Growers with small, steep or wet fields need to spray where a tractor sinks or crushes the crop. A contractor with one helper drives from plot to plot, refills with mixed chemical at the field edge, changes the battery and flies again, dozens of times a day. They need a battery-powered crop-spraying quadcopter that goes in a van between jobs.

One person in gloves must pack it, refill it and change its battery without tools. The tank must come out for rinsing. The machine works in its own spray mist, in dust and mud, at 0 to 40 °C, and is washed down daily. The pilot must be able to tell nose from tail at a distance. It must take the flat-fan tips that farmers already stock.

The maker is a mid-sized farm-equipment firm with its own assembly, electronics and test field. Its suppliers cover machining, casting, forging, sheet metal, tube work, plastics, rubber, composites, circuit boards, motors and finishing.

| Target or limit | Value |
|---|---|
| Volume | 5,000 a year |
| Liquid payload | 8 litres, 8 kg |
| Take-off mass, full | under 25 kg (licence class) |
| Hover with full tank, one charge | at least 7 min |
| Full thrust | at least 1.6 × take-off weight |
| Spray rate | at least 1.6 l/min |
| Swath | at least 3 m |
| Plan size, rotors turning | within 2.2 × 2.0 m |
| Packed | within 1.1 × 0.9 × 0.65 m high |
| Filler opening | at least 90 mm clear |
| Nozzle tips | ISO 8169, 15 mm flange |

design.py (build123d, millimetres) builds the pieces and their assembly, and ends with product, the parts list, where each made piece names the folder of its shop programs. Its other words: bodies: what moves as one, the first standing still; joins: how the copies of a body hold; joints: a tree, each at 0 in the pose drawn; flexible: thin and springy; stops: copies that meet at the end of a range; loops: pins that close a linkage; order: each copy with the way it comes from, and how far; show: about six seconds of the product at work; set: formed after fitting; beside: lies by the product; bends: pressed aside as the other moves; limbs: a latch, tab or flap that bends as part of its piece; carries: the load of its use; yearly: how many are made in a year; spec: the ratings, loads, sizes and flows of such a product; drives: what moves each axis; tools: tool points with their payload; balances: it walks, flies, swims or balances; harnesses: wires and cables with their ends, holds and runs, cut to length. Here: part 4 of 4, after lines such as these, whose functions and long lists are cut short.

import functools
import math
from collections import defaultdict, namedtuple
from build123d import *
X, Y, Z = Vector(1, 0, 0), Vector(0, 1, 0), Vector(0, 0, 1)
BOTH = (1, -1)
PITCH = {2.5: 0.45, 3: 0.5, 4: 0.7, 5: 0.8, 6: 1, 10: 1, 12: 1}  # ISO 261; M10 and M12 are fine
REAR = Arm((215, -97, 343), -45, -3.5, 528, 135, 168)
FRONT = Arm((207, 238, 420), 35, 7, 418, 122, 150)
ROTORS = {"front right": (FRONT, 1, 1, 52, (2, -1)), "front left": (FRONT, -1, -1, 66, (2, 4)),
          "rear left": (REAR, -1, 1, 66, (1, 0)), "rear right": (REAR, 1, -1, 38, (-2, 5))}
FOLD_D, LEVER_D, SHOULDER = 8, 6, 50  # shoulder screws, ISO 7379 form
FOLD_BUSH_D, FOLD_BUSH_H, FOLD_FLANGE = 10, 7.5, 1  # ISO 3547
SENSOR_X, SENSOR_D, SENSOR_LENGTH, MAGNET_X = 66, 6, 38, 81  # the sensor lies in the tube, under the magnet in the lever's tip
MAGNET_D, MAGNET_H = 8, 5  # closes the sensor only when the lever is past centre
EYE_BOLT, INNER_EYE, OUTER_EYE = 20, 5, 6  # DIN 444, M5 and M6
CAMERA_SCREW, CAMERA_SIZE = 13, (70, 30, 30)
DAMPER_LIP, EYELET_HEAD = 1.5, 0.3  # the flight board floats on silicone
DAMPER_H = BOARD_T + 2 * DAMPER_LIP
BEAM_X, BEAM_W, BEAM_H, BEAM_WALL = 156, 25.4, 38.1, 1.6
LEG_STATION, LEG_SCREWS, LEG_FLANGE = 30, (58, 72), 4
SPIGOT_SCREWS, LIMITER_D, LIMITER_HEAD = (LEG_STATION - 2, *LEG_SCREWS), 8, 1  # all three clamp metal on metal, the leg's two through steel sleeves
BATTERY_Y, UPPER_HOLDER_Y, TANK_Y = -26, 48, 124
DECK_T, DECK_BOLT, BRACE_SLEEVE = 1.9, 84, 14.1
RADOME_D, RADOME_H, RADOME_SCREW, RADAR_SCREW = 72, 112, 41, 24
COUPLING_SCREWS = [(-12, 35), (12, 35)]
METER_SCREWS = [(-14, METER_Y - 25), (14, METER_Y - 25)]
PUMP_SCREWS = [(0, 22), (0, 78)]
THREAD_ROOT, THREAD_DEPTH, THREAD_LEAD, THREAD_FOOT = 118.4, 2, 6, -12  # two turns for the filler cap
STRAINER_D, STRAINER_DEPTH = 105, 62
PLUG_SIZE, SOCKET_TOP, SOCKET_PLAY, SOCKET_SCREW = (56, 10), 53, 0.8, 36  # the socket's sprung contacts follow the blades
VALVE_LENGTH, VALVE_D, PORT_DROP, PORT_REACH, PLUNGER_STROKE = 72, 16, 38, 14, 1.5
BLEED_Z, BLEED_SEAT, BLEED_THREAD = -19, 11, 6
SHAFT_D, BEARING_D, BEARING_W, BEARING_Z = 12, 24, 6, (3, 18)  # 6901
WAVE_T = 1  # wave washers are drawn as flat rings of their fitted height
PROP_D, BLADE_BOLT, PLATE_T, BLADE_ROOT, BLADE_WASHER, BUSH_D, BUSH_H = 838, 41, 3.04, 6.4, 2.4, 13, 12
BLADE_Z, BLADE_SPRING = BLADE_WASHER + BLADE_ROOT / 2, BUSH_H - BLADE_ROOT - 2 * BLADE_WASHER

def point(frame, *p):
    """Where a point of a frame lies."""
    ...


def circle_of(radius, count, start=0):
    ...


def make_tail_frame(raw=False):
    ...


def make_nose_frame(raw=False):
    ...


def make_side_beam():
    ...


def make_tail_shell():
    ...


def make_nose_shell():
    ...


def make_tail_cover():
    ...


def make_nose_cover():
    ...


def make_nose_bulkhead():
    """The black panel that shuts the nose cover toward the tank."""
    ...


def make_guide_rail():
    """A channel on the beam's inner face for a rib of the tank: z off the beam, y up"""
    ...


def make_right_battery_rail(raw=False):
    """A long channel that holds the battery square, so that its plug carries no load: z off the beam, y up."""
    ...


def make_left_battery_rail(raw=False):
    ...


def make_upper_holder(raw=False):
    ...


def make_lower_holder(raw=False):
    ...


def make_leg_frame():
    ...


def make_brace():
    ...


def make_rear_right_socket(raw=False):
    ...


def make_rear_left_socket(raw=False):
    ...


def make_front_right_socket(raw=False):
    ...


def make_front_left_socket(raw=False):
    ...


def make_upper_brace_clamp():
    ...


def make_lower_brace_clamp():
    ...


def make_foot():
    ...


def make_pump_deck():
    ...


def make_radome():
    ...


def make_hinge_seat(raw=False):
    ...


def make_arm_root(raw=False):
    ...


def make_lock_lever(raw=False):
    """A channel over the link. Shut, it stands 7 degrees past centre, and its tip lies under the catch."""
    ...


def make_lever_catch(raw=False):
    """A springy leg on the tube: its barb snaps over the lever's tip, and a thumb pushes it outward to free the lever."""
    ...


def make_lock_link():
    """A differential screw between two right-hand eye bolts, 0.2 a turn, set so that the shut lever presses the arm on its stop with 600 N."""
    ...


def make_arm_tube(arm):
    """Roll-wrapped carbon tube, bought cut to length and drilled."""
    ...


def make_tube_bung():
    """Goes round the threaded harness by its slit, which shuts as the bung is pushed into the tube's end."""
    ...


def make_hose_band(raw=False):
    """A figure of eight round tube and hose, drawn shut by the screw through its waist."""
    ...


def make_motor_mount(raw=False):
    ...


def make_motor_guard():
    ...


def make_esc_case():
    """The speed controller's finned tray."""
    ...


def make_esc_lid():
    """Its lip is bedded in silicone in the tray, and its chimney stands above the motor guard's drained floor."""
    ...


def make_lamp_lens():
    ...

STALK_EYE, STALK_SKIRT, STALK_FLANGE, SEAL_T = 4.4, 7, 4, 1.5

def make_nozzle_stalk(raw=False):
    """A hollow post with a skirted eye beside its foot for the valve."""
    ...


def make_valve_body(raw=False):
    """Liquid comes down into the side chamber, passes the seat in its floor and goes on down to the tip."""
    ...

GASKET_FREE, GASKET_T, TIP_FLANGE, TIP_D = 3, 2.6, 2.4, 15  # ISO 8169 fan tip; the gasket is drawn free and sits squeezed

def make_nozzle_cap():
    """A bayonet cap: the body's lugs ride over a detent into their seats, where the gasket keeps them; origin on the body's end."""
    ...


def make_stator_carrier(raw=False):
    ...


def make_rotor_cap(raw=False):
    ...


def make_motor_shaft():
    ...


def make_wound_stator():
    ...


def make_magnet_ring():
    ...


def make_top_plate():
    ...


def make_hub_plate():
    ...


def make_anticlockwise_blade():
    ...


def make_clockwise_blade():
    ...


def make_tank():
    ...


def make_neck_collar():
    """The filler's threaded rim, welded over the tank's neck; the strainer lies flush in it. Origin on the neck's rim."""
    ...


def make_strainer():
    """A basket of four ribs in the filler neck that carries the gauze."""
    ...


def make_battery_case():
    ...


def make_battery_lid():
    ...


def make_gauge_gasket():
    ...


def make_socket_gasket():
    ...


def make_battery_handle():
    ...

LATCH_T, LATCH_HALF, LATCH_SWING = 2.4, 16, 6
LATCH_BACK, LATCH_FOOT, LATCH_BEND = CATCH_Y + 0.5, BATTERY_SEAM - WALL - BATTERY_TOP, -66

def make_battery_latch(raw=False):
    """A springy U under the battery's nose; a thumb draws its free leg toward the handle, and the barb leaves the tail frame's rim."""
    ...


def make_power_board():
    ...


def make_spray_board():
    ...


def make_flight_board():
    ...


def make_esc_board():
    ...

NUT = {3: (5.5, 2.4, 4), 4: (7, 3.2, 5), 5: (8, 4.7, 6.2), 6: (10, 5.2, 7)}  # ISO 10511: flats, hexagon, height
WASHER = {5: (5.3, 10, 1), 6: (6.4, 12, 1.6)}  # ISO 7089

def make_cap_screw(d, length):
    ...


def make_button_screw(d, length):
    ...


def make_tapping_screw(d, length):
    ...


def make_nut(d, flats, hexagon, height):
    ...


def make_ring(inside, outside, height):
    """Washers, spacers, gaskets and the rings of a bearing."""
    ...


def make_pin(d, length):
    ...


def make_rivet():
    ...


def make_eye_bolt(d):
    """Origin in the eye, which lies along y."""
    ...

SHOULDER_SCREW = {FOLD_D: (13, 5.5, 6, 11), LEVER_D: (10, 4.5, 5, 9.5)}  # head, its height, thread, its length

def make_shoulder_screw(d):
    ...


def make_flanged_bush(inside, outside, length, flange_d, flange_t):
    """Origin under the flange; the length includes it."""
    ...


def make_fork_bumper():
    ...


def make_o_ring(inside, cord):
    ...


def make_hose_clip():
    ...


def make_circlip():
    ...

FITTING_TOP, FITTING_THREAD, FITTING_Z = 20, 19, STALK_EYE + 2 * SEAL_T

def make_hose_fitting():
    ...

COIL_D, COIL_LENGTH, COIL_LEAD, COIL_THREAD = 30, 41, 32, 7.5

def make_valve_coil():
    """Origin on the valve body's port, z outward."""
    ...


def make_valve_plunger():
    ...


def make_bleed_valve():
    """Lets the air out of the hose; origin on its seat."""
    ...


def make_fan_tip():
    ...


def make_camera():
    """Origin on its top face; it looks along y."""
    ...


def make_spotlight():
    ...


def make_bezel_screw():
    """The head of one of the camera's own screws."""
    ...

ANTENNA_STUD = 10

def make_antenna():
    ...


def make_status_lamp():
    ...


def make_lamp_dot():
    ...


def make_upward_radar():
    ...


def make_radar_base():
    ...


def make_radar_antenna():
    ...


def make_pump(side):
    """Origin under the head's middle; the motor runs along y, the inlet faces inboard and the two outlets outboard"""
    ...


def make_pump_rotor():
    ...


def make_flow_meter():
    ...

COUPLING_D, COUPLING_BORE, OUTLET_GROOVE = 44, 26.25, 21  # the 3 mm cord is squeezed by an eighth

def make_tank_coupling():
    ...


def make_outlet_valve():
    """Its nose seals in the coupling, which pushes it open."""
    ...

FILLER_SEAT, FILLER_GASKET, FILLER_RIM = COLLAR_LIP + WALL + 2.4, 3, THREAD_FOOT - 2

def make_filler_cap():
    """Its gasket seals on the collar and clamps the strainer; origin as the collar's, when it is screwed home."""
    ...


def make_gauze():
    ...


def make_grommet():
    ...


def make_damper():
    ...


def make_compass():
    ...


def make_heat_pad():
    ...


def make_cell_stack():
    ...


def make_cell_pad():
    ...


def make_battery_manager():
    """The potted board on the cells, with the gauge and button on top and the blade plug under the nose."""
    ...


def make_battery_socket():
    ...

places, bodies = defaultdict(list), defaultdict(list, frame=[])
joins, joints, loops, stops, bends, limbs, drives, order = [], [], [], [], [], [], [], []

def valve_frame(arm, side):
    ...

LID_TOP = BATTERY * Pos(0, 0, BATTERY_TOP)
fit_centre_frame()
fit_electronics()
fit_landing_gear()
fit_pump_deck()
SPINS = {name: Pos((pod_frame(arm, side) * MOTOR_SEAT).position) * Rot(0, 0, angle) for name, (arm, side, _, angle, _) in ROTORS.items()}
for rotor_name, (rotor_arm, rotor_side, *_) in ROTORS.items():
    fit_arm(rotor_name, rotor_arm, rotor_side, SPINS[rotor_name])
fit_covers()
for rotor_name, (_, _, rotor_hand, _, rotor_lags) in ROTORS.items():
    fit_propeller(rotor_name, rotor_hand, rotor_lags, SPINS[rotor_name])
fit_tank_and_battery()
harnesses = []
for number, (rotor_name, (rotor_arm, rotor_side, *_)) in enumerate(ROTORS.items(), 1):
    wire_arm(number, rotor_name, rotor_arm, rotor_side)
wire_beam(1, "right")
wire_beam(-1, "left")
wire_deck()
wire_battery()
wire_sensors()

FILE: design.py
# ---------------------------------------------------------------- the product

def copies(piece, shape):
    return [place * shape for place in places[piece]]


def made(material, finish, folder):
    return {"folder": folder, "material": material, "finish": finish}


def standard(name):
    return {"bought": name, "finish": "stainless steel"}


def unit(name, material, finish, grams, threads=()):
    return {"bought": name, "material": material, "finish": finish, "grams": grams, **({"threads": threads} if threads else {})}


def thread(d, start, rise, male=False):
    return {"male": male, "d": d, "pitch": PITCH[d], "from": list(start), "to": list(Vector(start) + Z * rise)}


def shoulder_screw(d, grams):
    size, length = SHOULDER_SCREW[d][2:]
    return unit(f"socket shoulder screw, ground shoulder {d} x {SHOULDER}, thread M{size}, A2", "stainless steel 304", "stainless steel", grams, [thread(size, (0, 0, -SHOULDER), -length, True)])


MOTOR = "frameless brushless outrunner motor 10010, 84 KV, 36 slots, 42 poles, 58.8 V, 2500 W peak"
VALVE = "solenoid valve cartridge M12x1, normally closed, FKM seat, 12 V 4 W"
PUMP = "diaphragm pump with brushless motor and driver, 58.8 V 40 W, 1.5 l/min at 4 bar, bypass at 5 bar, push-in ports"
RADAR = "scanning radar 24 GHz with motor, 12 V 10 W, CAN"
CAMERA = "camera 720p with two LED spotlights, IP67, 12 V 5 W"
RIVET = "blind rivet 4 x 10, dome, stainless, grip 5 to 6.5"
LAMP = "LED status lamp, potted, 12 V 0.3 W"
FILLER = "sprayer tank cap, thread 122 x 6, with breather valve and gasket"
PACK = "lithium pouch cells 14S 51.8 V 9.5 Ah with balance leads and thermistor"
MANAGER = "battery protection module 14S 150 A, potted, with balancer, fuse, power switch, gauge and blade plug"

if __name__ == "__main__":
    assembly = Compound(children=[
        *copies("Nose frame", make_nose_frame()),  # Nose frame
        *copies("Tail frame", make_tail_frame()),  # Tail frame
        *copies("Side beam", make_side_beam()),  # Side beam
        *copies("Hinge seat", make_hinge_seat()),  # Hinge seat
        *copies("Guide rail", make_guide_rail()),  # Guide rail
        *copies("Right battery rail", make_right_battery_rail()),  # Right battery rail
        *copies("Left battery rail", make_left_battery_rail()),  # Left battery rail
        *copies("Upper holder", make_upper_holder()),  # Upper holder
        *copies("Lower holder", make_lower_holder()),  # Lower holder
        *copies("Leg frame", make_leg_frame()),  # Leg frame
        *copies("Foot", make_foot()),  # Foot
        *copies("Rear right socket", make_rear_right_socket()),  # Rear right socket
        *copies("Rear left socket", make_rear_left_socket()),  # Rear left socket
        *copies("Front right socket", make_front_right_socket()),  # Front right socket
        *copies("Front left socket", make_front_left_socket()),  # Front left socket
        *copies("Brace", make_brace()),  # Brace
        *copies("Upper brace clamp", make_upper_brace_clamp()),  # Upper brace clamp
        *copies("Lower brace clamp", make_lower_brace_clamp()),  # Lower brace clamp
        *copies("Pump deck", make_pump_deck()),  # Pump deck
        *copies("Radome", make_radome()),  # Radome
        *copies("Tail shell", make_tail_shell()),  # Tail shell
        *copies("Nose shell", make_nose_shell()),  # Nose shell
        *copies("Tail cover", make_tail_cover()),  # Tail cover
        *copies("Nose cover", make_nose_cover()),  # Nose cover
        *copies("Nose bulkhead", make_nose_bulkhead()),  # Nose bulkhead
        *copies("Arm root", make_arm_root()),  # Arm root
        *copies("Lock lever", make_lock_lever()),  # Lock lever
        *copies("Lever catch", make_lever_catch()),  # Lever catch
        *copies("Lock link", make_lock_link()),  # Lock link
        *copies("Tube bung", make_tube_bung()),  # Tube bung
        *copies("Hose band", make_hose_band()),  # Hose band
        *copies("Motor mount", make_motor_mount()),  # Motor mount
        *copies("Motor guard", make_motor_guard()),  # Motor guard
        *copies("ESC case", make_esc_case()),  # ESC case
        *copies("ESC lid", make_esc_lid()),  # ESC lid
        *copies("Red lens", make_lamp_lens()),  # Red lens
        *copies("Green lens", make_lamp_lens()),  # Green lens
        *copies("Nozzle stalk", make_nozzle_stalk()),  # Nozzle stalk
        *copies("Valve body", make_valve_body()),  # Valve body
        *copies("Nozzle cap", make_nozzle_cap()),  # Nozzle cap
        *copies("Stator carrier", make_stator_carrier()),  # Stator carrier
        *copies("Rotor cap", make_rotor_cap()),  # Rotor cap
        *copies("Motor shaft", make_motor_shaft()),  # Motor shaft
        *copies("Hub plate", make_hub_plate()),  # Hub plate
        *copies("Top plate", make_top_plate()),  # Top plate
        *copies("Anticlockwise blade", make_anticlockwise_blade()),  # Anticlockwise blade
        *copies("Clockwise blade", make_clockwise_blade()),  # Clockwise blade
        *copies("Tank", make_tank()),  # Tank
        *copies("Neck collar", make_neck_collar()),  # Neck collar
        *copies("Strainer", make_strainer()),  # Strainer
        *copies("Battery case", make_battery_case()),  # Battery case
        *copies("Battery lid", make_battery_lid()),  # Battery lid
        *copies("Battery handle", make_battery_handle()),  # Battery handle
        *copies("Battery latch", make_battery_latch()),  # Battery latch
        *copies("Gauge gasket", make_gauge_gasket()),  # Gauge gasket
        *copies("Socket gasket", make_socket_gasket()),  # Socket gasket
        *copies("Power board", make_power_board()),  # Power board
        *copies("Spray board", make_spray_board()),  # Spray board
        *copies("Flight board", make_flight_board()),  # Flight board
        *copies("Front ESC board", make_esc_board()),  # Front ESC board
        *copies("Rear ESC board", make_esc_board()),  # Rear ESC board
        *copies("Front arm tube", make_arm_tube(FRONT)),  # Front arm tube
        *copies("Rear arm tube", make_arm_tube(REAR)),  # Rear arm tube
        *copies("Wound stator", make_wound_stator()),  # Wound stator
        *copies("Magnet ring", make_magnet_ring()),  # Magnet ring
        *copies("Bearing outer ring", make_ring(16.2, BEARING_D, BEARING_W)),  # Bearing outer ring
        *copies("Bearing inner ring", make_ring(SHAFT_D, 15.8, BEARING_W)),  # Bearing inner ring
        *copies("Circlip", make_circlip()),  # Circlip
        *copies("Blade bush", make_ring(5.2, BUSH_D, BUSH_H)),  # Blade bush
        *copies("Crush sleeve", make_ring(4.3, 6.35, BEAM_W - BEAM_WALL)),  # Crush sleeve
        *copies("Compression sleeve", make_flanged_bush(5.5, LIMITER_D, LEG_FLANGE + LIMITER_HEAD, 12, LIMITER_HEAD)),  # Compression sleeve
        *copies("Blade washer", make_ring(BUSH_D + 0.5, 24, BLADE_WASHER)),  # Blade washer
        *copies("Fold bush", make_flanged_bush(FOLD_D, FOLD_BUSH_D, FOLD_BUSH_H, 15, FOLD_FLANGE)),  # Fold bush
        *copies("Inner eye bolt", make_eye_bolt(INNER_EYE)),  # Inner eye bolt
        *copies("Outer eye bolt", make_eye_bolt(OUTER_EYE)),  # Outer eye bolt
        *copies("Jam nut", make_nut(OUTER_EYE, 10, 3, 3)),  # Jam nut
        *copies("Fork bumper", make_fork_bumper()),  # Fork bumper
        *copies("Blade spring", make_ring(BUSH_D + 0.5, 24, BLADE_SPRING)),  # Blade spring
        *copies("Bearing spring", make_ring(19, 23.6, WAVE_T)),  # Bearing spring
        *copies("Fitting seal", make_ring(10.7, 16, SEAL_T)),  # Fitting seal
        *copies("Coil seal", make_ring(12.7, 18, SEAL_T)),  # Coil seal
        *copies("Outlet seal", make_o_ring(OUTLET_GROOVE, 3)),  # Outlet seal
        *copies("Brace sleeve", make_ring(4.3, 6.35, BRACE_SLEEVE)),  # Brace sleeve
        *copies("Cell pad", make_cell_pad()),  # Cell pad
        *copies("Lug pin", make_pin(INNER_EYE, 20)),  # Lug pin
        *copies("Link pin", make_pin(OUTER_EYE, 20)),  # Link pin
        *copies("Lock magnet", make_pin(MAGNET_D, MAGNET_H)),  # Lock magnet
        *copies("Lock sensor", make_pin(SENSOR_D, SENSOR_LENGTH)),  # Lock sensor
        *copies("Rivet", make_rivet()),  # Rivet
        *copies("Rail rivet", make_rivet()),  # Rail rivet
        *copies("Hose clip", make_hose_clip()),  # Hose clip
        *copies("Hose fitting", make_hose_fitting()),  # Hose fitting
        *copies("Valve coil", make_valve_coil()),  # Valve coil
        *copies("Valve plunger", make_valve_plunger()),  # Valve plunger
        *copies("Bleed valve", make_bleed_valve()),  # Bleed valve
        *copies("Tip gasket", make_ring(8, TIP_D, GASKET_FREE)),  # Tip gasket
        *copies("Fan tip", make_fan_tip()),  # Fan tip
        *copies("Radar base", make_radar_base()),  # Radar base
        *copies("Radar antenna", make_radar_antenna()),  # Radar antenna
        *copies("Upward radar", make_upward_radar()),  # Upward radar
        *copies("Right pump", make_pump(1)),  # Right pump
        *copies("Left pump", make_pump(-1)),  # Left pump
        *copies("Pump rotor", make_pump_rotor()),  # Pump rotor
        *copies("Flow meter", make_flow_meter()),  # Flow meter
        *copies("Tank coupling", make_tank_coupling()),  # Tank coupling
        *copies("Outlet valve", make_outlet_valve()),  # Outlet valve
        *copies("Gauze", make_gauze()),  # Gauze
        *copies("Filler cap", make_filler_cap()),  # Filler cap
        *copies("Filler gasket", make_ring(STRAINER_D - 1, THREAD_ROOT + 0.8, FILLER_GASKET)),  # Filler gasket
        *copies("Camera", make_camera()),  # Camera
        *copies("Spotlight", make_spotlight()),  # Spotlight
        *copies("Bezel screw", make_bezel_screw()),  # Bezel screw
        *copies("Antenna", make_antenna()),  # Antenna
        *copies("Antenna nut", make_nut(12, 15, 3, 3)),  # Antenna nut
        *copies("Status lamp", make_status_lamp()),  # Status lamp
        *copies("Status dot", make_lamp_dot()),  # Status dot
        *copies("Cell stack", make_cell_stack()),  # Cell stack
        *copies("Battery manager", make_battery_manager()),  # Battery manager
        *copies("Gauge dot", make_lamp_dot()),  # Gauge dot
        *copies("Battery socket", make_battery_socket()),  # Battery socket
        *copies("Heat pad", make_heat_pad()),  # Heat pad
        *copies("Grommet", make_grommet()),  # Grommet
        *copies("Damper", make_damper()),  # Damper
        *copies("Damper eyelet", make_flanged_bush(2.3, 2.8, DAMPER_H + EYELET_HEAD, 5.5, EYELET_HEAD)),  # Damper eyelet
        *copies("Compass", make_compass()),  # Compass
        *copies("Seat screw", make_cap_screw(5, 12)),  # Seat screw
        *copies("Frame screw", make_button_screw(5, 8)),  # Frame screw
        *copies("Socket screw", make_cap_screw(5, 12)),  # Socket screw
        *copies("Motor screw", make_cap_screw(4, 12)),  # Motor screw
        *copies("Hub screw", make_cap_screw(3, 10)),  # Hub screw
        *copies("Trim screw", make_button_screw(3, 5)),  # Trim screw
        *copies("Screw M3x8", make_cap_screw(3, 8)),  # Screw M3x8
        *copies("Shell screw", make_cap_screw(3, 14)),  # Shell screw
        *copies("Clamp screw", make_cap_screw(3, 14)),  # Clamp screw
        *copies("Fold bolt", make_shoulder_screw(FOLD_D)),  # Fold bolt
        *copies("Lever bolt", make_shoulder_screw(LEVER_D)),  # Lever bolt
        *copies("Blade bolt", make_button_screw(5, 25)),  # Blade bolt
        *copies("Bracket bolt", make_button_screw(4, 35)),  # Bracket bolt
        *copies("Long bracket bolt", make_button_screw(4, 40)),  # Long bracket bolt
        *copies("Leg bolt", make_button_screw(4, 40)),  # Leg bolt
        *copies("Deck bolt", make_button_screw(4, 25)),  # Deck bolt
        *copies("Screw M4x10", make_button_screw(4, 10)),  # Screw M4x10
        *copies("Board screw", make_tapping_screw(2.2, 6.5)),  # Board screw
        *copies("Damper screw", make_tapping_screw(2.2, 9.5)),  # Damper screw
        *copies("Tapping screw 2.9x6.5", make_tapping_screw(2.9, 6.5)),  # Tapping screw 2.9x6.5
        *copies("Tapping screw 2.9x9.5", make_tapping_screw(2.9, 9.5)),  # Tapping screw 2.9x9.5
        *copies("Tapping screw 2.9x13", make_tapping_screw(2.9, 13)),  # Tapping screw 2.9x13
        *copies("Tapping screw 2.9x16", make_tapping_screw(2.9, 16)),  # Tapping screw 2.9x16
        *copies("Cover screw", make_tapping_screw(4.2, 13)),  # Cover screw
        *copies("Handle screw", make_tapping_screw(4.2, 16)),  # Handle screw
        *copies("Locknut M3", make_nut(3, *NUT[3])),  # Locknut M3
        *copies("Locknut M4", make_nut(4, *NUT[4])),  # Locknut M4
        *copies("Locknut M5", make_nut(5, *NUT[5])),  # Locknut M5
        *copies("Locknut M6", make_nut(6, *NUT[6])),  # Locknut M6
        *copies("Washer M5", make_ring(*WASHER[5])),  # Washer M5
        *copies("Washer M6", make_ring(*WASHER[6])),  # Washer M6
    ])

product = {
    "name": "Crop-spraying quadcopter",
    "yearly": 5000,
    "pieces": {
        "Nose frame": made("aluminium A380", "black paint", "nose_frame"),
        "Tail frame": made("aluminium A380", "black paint", "tail_frame"),
        "Side beam": made("aluminium 6061-T6", "black anodised", "side_beam"),
        "Hinge seat": made("aluminium A380", "black paint", "hinge_seat"),
        "Guide rail": made("PA6-GF30", "black plastic", "guide_rail"),
        "Right battery rail": made("PA6-GF30", "black plastic", "right_battery_rail"),
        "Left battery rail": made("PA6-GF30", "black plastic", "left_battery_rail"),
        "Upper holder": made("PA6-GF30", "black plastic", "upper_holder"),
        "Lower holder": made("PA6-GF30", "black plastic", "lower_holder"),
        "Leg frame": made("aluminium 6061-T6", "black anodised", "leg_frame"),
        "Foot": made("rubber EPDM", "black rubber", "foot"),
        "Rear right socket": made("PA6-GF30", "black plastic", "rear_right_socket"),
        "Rear left socket": made("PA6-GF30", "black plastic", "rear_left_socket"),
        "Front right socket": made("PA6-GF30", "black plastic", "front_right_socket"),
        "Front left socket": made("PA6-GF30", "black plastic", "front_left_socket"),
        "Brace": made("aluminium 6061-T6", "black anodised", "brace"),
        "Upper brace clamp": made("PA6-GF30", "black plastic", "upper_brace_clamp"),
        "Lower brace clamp": made("PA6-GF30", "black plastic", "lower_brace_clamp"),
        "Pump deck": made("aluminium 5052-H32", "black anodised", "pump_deck"),
        "Radome": made("ASA", "black plastic", "radome"),
        "Tail shell": made("PA6-GF30", "black plastic", "tail_shell"),
        "Nose shell": made("PA6-GF30", "black plastic", "nose_shell"),
        "Tail cover": made("ASA", "#8b9298 plastic", "tail_cover"),
        "Nose cover": made("ASA", "#a4aab0 plastic", "nose_cover"),
        "Nose bulkhead": made("ASA", "black plastic", "nose_bulkhead"),
        "Arm root": made("aluminium A380", "black paint", "arm_root"),
        "Lock lever": made("aluminium A380", "black paint", "lock_lever"),
        "Lever catch": made("PA6", "black plastic", "lever_catch"),
        "Lock link": made("stainless steel 303", "stainless steel", "lock_link"),
        "Tube bung": made("rubber EPDM", "black rubber", "tube_bung"),
        "Hose band": made("PA6", "black plastic", "hose_band"),
        "Motor mount": made("aluminium A380", "black paint", "motor_mount"),
        "Motor guard": made("PA6-GF30", "black plastic", "motor_guard"),
        "ESC case": made("aluminium A380", "black paint", "esc_case"),
        "ESC lid": made("PA6-GF30", "black plastic", "esc_lid"),
        "Red lens": made("PC", "#f0402e plastic", "lamp_lens"),
        "Green lens": made("PC", "#3ee09a plastic", "lamp_lens"),
        "Nozzle stalk": made("PA6-GF30", "black plastic", "nozzle_stalk"),
        "Valve body": made("acetal (POM)", "black plastic", "valve_body"),
        "Nozzle cap": made("acetal (POM)", "#e0521c plastic", "nozzle_cap"),
        "Stator carrier": made("aluminium A380", "aluminium", "stator_carrier"),
        "Rotor cap": made("aluminium A380", "black paint", "rotor_cap"),
        "Motor shaft": made("stainless steel 303", "stainless steel", "motor_shaft"),
        "Hub plate": made("aluminium 6061-T6", "black anodised", "hub_plate"),
        "Top plate": made("aluminium 6061-T6", "black anodised", "top_plate"),
        "Anticlockwise blade": made("PA6-GF30", "white plastic", "anticlockwise_blade"),
        "Clockwise blade": made("PA6-GF30", "white plastic", "clockwise_blade"),
        "Tank": made("HDPE", "#e6c27a plastic", "tank"),
        "Neck collar": made("HDPE", "#d9c25c plastic", "neck_collar"),
        "Strainer": made("PP", "black plastic", "strainer"),
        "Battery case": made("PC-ABS V0", "#3c3f45 plastic", "battery_case"),
        "Battery lid": made("PC-ABS V0", "#55585f plastic", "battery_lid"),
        "Battery handle": made("PA6", "#3c3f45 plastic", "battery_handle"),
        "Battery latch": made("acetal (POM)", "#6a6e75 plastic", "battery_latch"),
        "Gauge gasket": made("rubber EPDM", "black rubber", "gauge_gasket"),
        "Socket gasket": made("rubber EPDM", "black rubber", "socket_gasket"),
        "Power board": made("FR4", "green plastic", "power_board"),
        "Spray board": made("FR4", "green plastic", "spray_board"),
        "Flight board": made("FR4", "green plastic", "flight_board"),
        "Front ESC board": made("FR4", "green plastic", "front_esc_board"),
        "Rear ESC board": made("FR4", "green plastic", "rear_esc_board"),
        "Front arm tube": unit("carbon tube 36 x 33 x 324, drilled", "carbon fibre epoxy", "#303236 plastic", 82),
        "Rear arm tube": unit("carbon tube 36 x 33 x 434, drilled", "carbon fibre epoxy", "#303236 plastic", 111),
        "Wound stator": unit(MOTOR, "copper on silicon steel", "copper", 270),
        "Magnet ring": unit(MOTOR, "steel and NdFeB", "black paint", 122),
        "Bearing outer ring": standard("BEARING 6901"),
        "Bearing inner ring": standard("BEARING 6901"),
        "Circlip": {**unit("shaft circlip DIN 471 12 x 1, groove 11.5 x 1.1", "spring steel", "blackened spring steel", 0.5), "flexible": True},
        "Blade bush": unit("round spacer M5 x 12, bore 5.2, outside 13, stainless", "stainless steel 304", "stainless steel", 10.5),
        "Crush sleeve": unit("round spacer 1/4 x 15/16 inch, bore 4.3", "aluminium 6061-T6", "aluminium", 1.1),
        "Compression sleeve": unit("headed compression limiter for M5, knurled, hole 8, grip 4, head 12", "stainless steel 303", "stainless steel", 1.5),
        "Blade washer": unit("PTFE thrust washer 13.5 x 24 x 2.4", "PTFE", "white plastic", 1.6),
        "Fold bush": unit("flanged composite bush 8 x 10 x 7.5, flange 15", "mild steel strip with sintered bronze and PTFE lining", "zinc steel", 2.3),
        "Inner eye bolt": unit("swing bolt DIN 444 M5x20, threaded to the eye, A2", "stainless steel 304", "stainless steel", 6, [thread(INNER_EYE, (0, 0, -7), 7 - EYE_BOLT, True)]),
        "Outer eye bolt": unit("swing bolt DIN 444 M6x20, threaded to the eye, A2", "stainless steel 304", "stainless steel", 9, [thread(OUTER_EYE, (0, 0, -7.5), 7.5 - EYE_BOLT, True)]),
        "Jam nut": standard("ISO4035 M6"),
        "Fork bumper": unit("push-in rubber bumper 8 x 4, hole 4, 50 Shore A", "rubber EPDM", "black rubber", 0.3),
        "Blade spring": unit("wave spring washer 13.5 x 24 x 0.25, three waves, free height 1.35, 80 N at 0.8", "stainless steel 301", "stainless steel", 0.6),
        "Bearing spring": unit("wave washer 19 x 23.6, free height 2.2, 50 N at 1", "stainless steel 301", "stainless steel", 0.4),
        "Fitting seal": unit("bonded seal M10, 10.7 x 16 x 1.5, FKM lip", "stainless steel 316", "blackened steel", 1),
        "Coil seal": unit("bonded seal M12, 12.7 x 18 x 1.5, FKM lip", "stainless steel 316", "blackened steel", 1.2),
        "Outlet seal": {"bought": "ORING 21x3", "material": "rubber FKM", "finish": "black rubber"},
        "Brace sleeve": unit("round spacer 6.35 x 14.1, bore 4.3", "aluminium 6061-T6", "aluminium", 0.7),
        "Cell pad": unit("double-sided foam pad 190 x 72 x 2", "foam", "black rubber", 5),
        "Lug pin": unit("coiled spring pin ISO 8748 5 x 20, 5.25 across when free", "stainless steel 302", "stainless steel", 2.3),
        "Link pin": unit("coiled spring pin ISO 8748 6 x 20, 6.3 across when free", "stainless steel 302", "stainless steel", 3.3),
        "Lock magnet": standard(f"MAGNET {MAGNET_D}x{MAGNET_H}"),
        "Lock sensor": unit("reed sensor 6 x 38, potted, with leads, 100 V 0.5 A, closes at 2 mT and opens at 1.2 mT", "PA6", "black plastic", 2),
        "Rivet": {**unit(RIVET, "stainless steel 304", "black paint", 1.4), "set": True},
        "Rail rivet": {**unit(RIVET, "stainless steel 304", "stainless steel", 1.4), "set": True},
        "Hose clip": unit("nylon loop clip for 8 mm hose, hole 4.3", "PA6", "black plastic", 0.7),
        "Hose fitting": unit("bulkhead hose fitting M10x1 x 19 with union nut, for hose 8 x 5", "acetal (POM)", "black plastic", 4, [thread(10, (0, 0, 0), -FITTING_THREAD, True)]),
        "Valve coil": unit(VALVE, "copper and PBT", "black plastic", 55, [thread(12, (0, 0, 0), -COIL_THREAD, True)]),
        "Valve plunger": unit(VALVE, "stainless steel 430", "stainless steel", 7),
        "Bleed valve": unit("winged bleed screw M5 with captive FKM seal", "acetal (POM)", "black plastic", 1, [thread(5, (0, 0, 0), -BLEED_THREAD, True)]),
        "Tip gasket": unit(f"nozzle gasket {TIP_D} x 8 x {GASKET_FREE}, 55 Shore A", "rubber FKM", "black rubber", 0.7),
        "Fan tip": unit("flat fan tip 110-01, 0.45 l/min at 4 bar", "stainless steel 316", "stainless steel", 5),
        "Radar base": unit(RADAR, "aluminium", "black anodised", 150, [thread(3, (x, y, 0), -8) for x, y in circle_of(RADAR_SCREW, 2)]),
        "Radar antenna": unit(RADAR, "FR4", "green plastic", 90),
        "Upward radar": unit("radar module 24 GHz, 12 V 1.5 W, CAN", "PC", "black plastic", 50),
        "Right pump": unit(PUMP, "PP-GF30", "black plastic", 230, [thread(4, (x, y, 0), 10) for x, y in PUMP_SCREWS]),
        "Left pump": unit(PUMP, "PP-GF30", "black plastic", 230, [thread(4, (x, y, 0), 10) for x, y in PUMP_SCREWS]),
        "Pump rotor": unit(PUMP, "stainless steel", "stainless steel", 70),
        "Flow meter": unit("electromagnetic flow meter 0.2 to 4 l/min, two outlets, push-in ports 12, 12 V 0.5 W", "PP-GF30", "black plastic", 80, [thread(4, (x, y, 0), 9) for x, y in METER_SCREWS]),
        "Tank coupling": unit("drop-in tank coupling with opening pin, filter, level switch and push-in port 12", "PP", "black plastic", 60, [thread(4, (x, y, 0), 9) for x, y in COUPLING_SCREWS]),
        "Outlet valve": unit("self-closing tank outlet, weld-in, 20 mm", "HDPE", "black plastic", 6),
        "Gauze": unit("filter gauze cone, 50 mesh", "PP", "#c9b283 plastic", 3),
        "Filler cap": unit(FILLER, "PP", "black plastic", 65),
        "Filler gasket": unit(FILLER, "rubber FKM", "black rubber", 14),
        "Camera": unit(CAMERA, "aluminium", "black plastic", 80, [thread(3, (k * CAMERA_SCREW, 0, 0), -8) for k in BOTH]),
        "Spotlight": unit(CAMERA, "PC", "chrome", 1),
        "Bezel screw": unit(CAMERA, "stainless steel 304", "stainless steel", 0.06),
        "Antenna": unit("combination antenna, active GNSS 3.3 V and 2.4 GHz link, stud M12x1, with two coax leads", "ASA", "#b4b4b0 plastic", 48, [thread(12, (0, 0, 0), -ANTENNA_STUD, True)]),
        "Antenna nut": unit("panel nut M12x1, 15 across flats", "brass", "nickel", 2, [thread(12, (0, 0, 0), 3)]),
        "Status lamp": unit(LAMP, "PC", "black plastic", 4),

        "Status dot": unit(LAMP, "PC", "white plastic", 0.1),
        "Cell stack": unit(PACK, "lithium pouch cells", "aluminium", 3000),
        "Battery manager": unit(MANAGER, "epoxy", "black plastic", 400),
        "Gauge dot": unit(MANAGER, "PC", "#6cf5b8 plastic", 0.1),
        "Battery socket": unit("blade battery socket 100 V 150 A, floating contacts, screwed board mount", "PBT-GF30 V0", "black plastic", 75,
                               [thread(3, (x, y, 0), 8) for x, y in circle_of(SOCKET_SCREW, 2)]),
        "Heat pad": unit("thermal pad 60 x 40 x 2.5, 3 W/mK", "silicone", "grey rubber", 12),
        "Grommet": unit("EPDM cable grommet, hole 20, bore 15, wall 2", "rubber EPDM", "black rubber", 2),
        "Damper": unit("silicone damping grommet, hole 4, wall 1.6, 30 Shore A", "silicone", "grey rubber", 0.1),
        "Damper eyelet": unit("flanged brass eyelet 2.8 x 4.9 for damping grommets", "brass", "brass", 0.1),
        "Compass": unit("compass module, three axes, I2C, potted, 3.3 V 0.01 W, with lead", "epoxy", "black plastic", 5),
        "Seat screw": standard("ISO4762 M5x12 with locking patch"),
        "Frame screw": standard("ISO7380 M5x8 with locking patch"),
        "Socket screw": standard("ISO4762 M5x12 with locking patch"),
        "Motor screw": standard("ISO4762 M4x12 with locking patch"),
        "Hub screw": standard("ISO4762 M3x10 with locking patch"),
        "Trim screw": standard("ISO7380 M3x5 with locking patch"),
        "Screw M3x8": standard("ISO4762 M3x8 with locking patch"),
        "Shell screw": standard("ISO4762 M3x14 with locking patch"),
        "Clamp screw": standard("ISO4762 M3x14"),
        "Fold bolt": shoulder_screw(FOLD_D, 27),
        "Lever bolt": shoulder_screw(LEVER_D, 15),
        "Blade bolt": standard("ISO7380 M5x25"),
        "Bracket bolt": standard("ISO7380 M4x35"),
        "Long bracket bolt": standard("ISO7380 M4x40"),
        "Leg bolt": standard("ISO7380 M4x40"),
        "Deck bolt": standard("ISO7380 M4x25"),
        "Screw M4x10": standard("ISO7380 M4x10 with locking patch"),
        "Board screw": standard("TAPPING 2.2x6.5"),
        "Damper screw": standard("TAPPING 2.2x9.5"),
        "Tapping screw 2.9x6.5": standard("TAPPING 2.9x6.5"),
        "Tapping screw 2.9x9.5": standard("TAPPING 2.9x9.5"),
        "Tapping screw 2.9x13": standard("TAPPING 2.9x13"),
        "Tapping screw 2.9x16": standard("TAPPING 2.9x16"),
        "Cover screw": standard("TAPPING 4.2x13"),
        "Handle screw": standard("TAPPING 4.2x16"),
        "Locknut M3": standard("ISO10511 M3"),
        "Locknut M4": standard("ISO10511 M4"),
        "Locknut M5": standard("ISO7040 M5"),
        "Locknut M6": standard("ISO7040 M6"),
        "Washer M5": standard("ISO7089 M5"),
        "Washer M6": standard("ISO7089 M6"),
    },
    "bodies": bodies,
    "joins": joins,
    "joints": joints,
    "loops": loops,
    "stops": stops,
    "bends": bends,
    "limbs": [{"name": "battery latch", "of": "Battery latch-1", "box": [[-20, -120, LATCH_BEND + 2], [20, LATCH_BACK + 9.5, 10]],
               "at": list(point(LID_TOP, 0, LATCH_BACK + LATCH_T / 2, LATCH_BEND + 2)), "axis": list(-X), "range": [0, LATCH_SWING]}, *limbs],
    "drives": drives,
    "tools": [{"on": "Tank-1", "at": [0, TANK_Y, 380], "payload_kg": 8}],
    "balances": True,
    "beside": ["Filler cap-1", "Filler gasket-1"],
    "harnesses": harnesses,
    "order": order,
    "show": [{"move": {**{f"{name} rotor": 360 * row[2] for name, row in ROTORS.items()}, "radar scan": 360}, "seconds": 1.5},
             {"move": {**{f"{name} rotor": 900 * row[2] for name, row in ROTORS.items()}, **{f"{name} valve": PLUNGER_STROKE for name in ROTORS}, "radar scan": 720},
              "light": True, "seconds": 1, "steady": True},
             {"move": {**{f"{name} rotor": 3240 * row[2] for name, row in ROTORS.items()}, "radar scan": 2160, "right pump": 3600, "left pump": 3600}, "seconds": 3.5, "steady": True}],
    "carries": [{"on": ["Tank-1"], "newtons": 80}],
    "spec": {"grams": 16800, "volts": 51.8, "watts": 3200,  # estimates: with battery and empty tank, and in a loaded hover
             "loads": [{"on": f"Motor mount-{n + 1}", "newtons": 120, "way": list(Z), "at": list(spin.position)} for n, spin in enumerate(SPINS.values())],  # a rotor's full thrust
             "flows": [{"of": "water", "bar": 4, "in": list(point(valve_frame(arm, side), 0, 0, FITTING_Z + FITTING_TOP - 2)), "out": list(point(valve_frame(arm, side), 0, 0, -VALVE_LENGTH - 5)),
                        "open": {f"{name} valve": PLUNGER_STROKE}, "shut": {f"{name} valve": 0}, "bore": 1} for name, (arm, side, *_) in ROTORS.items()]},
}
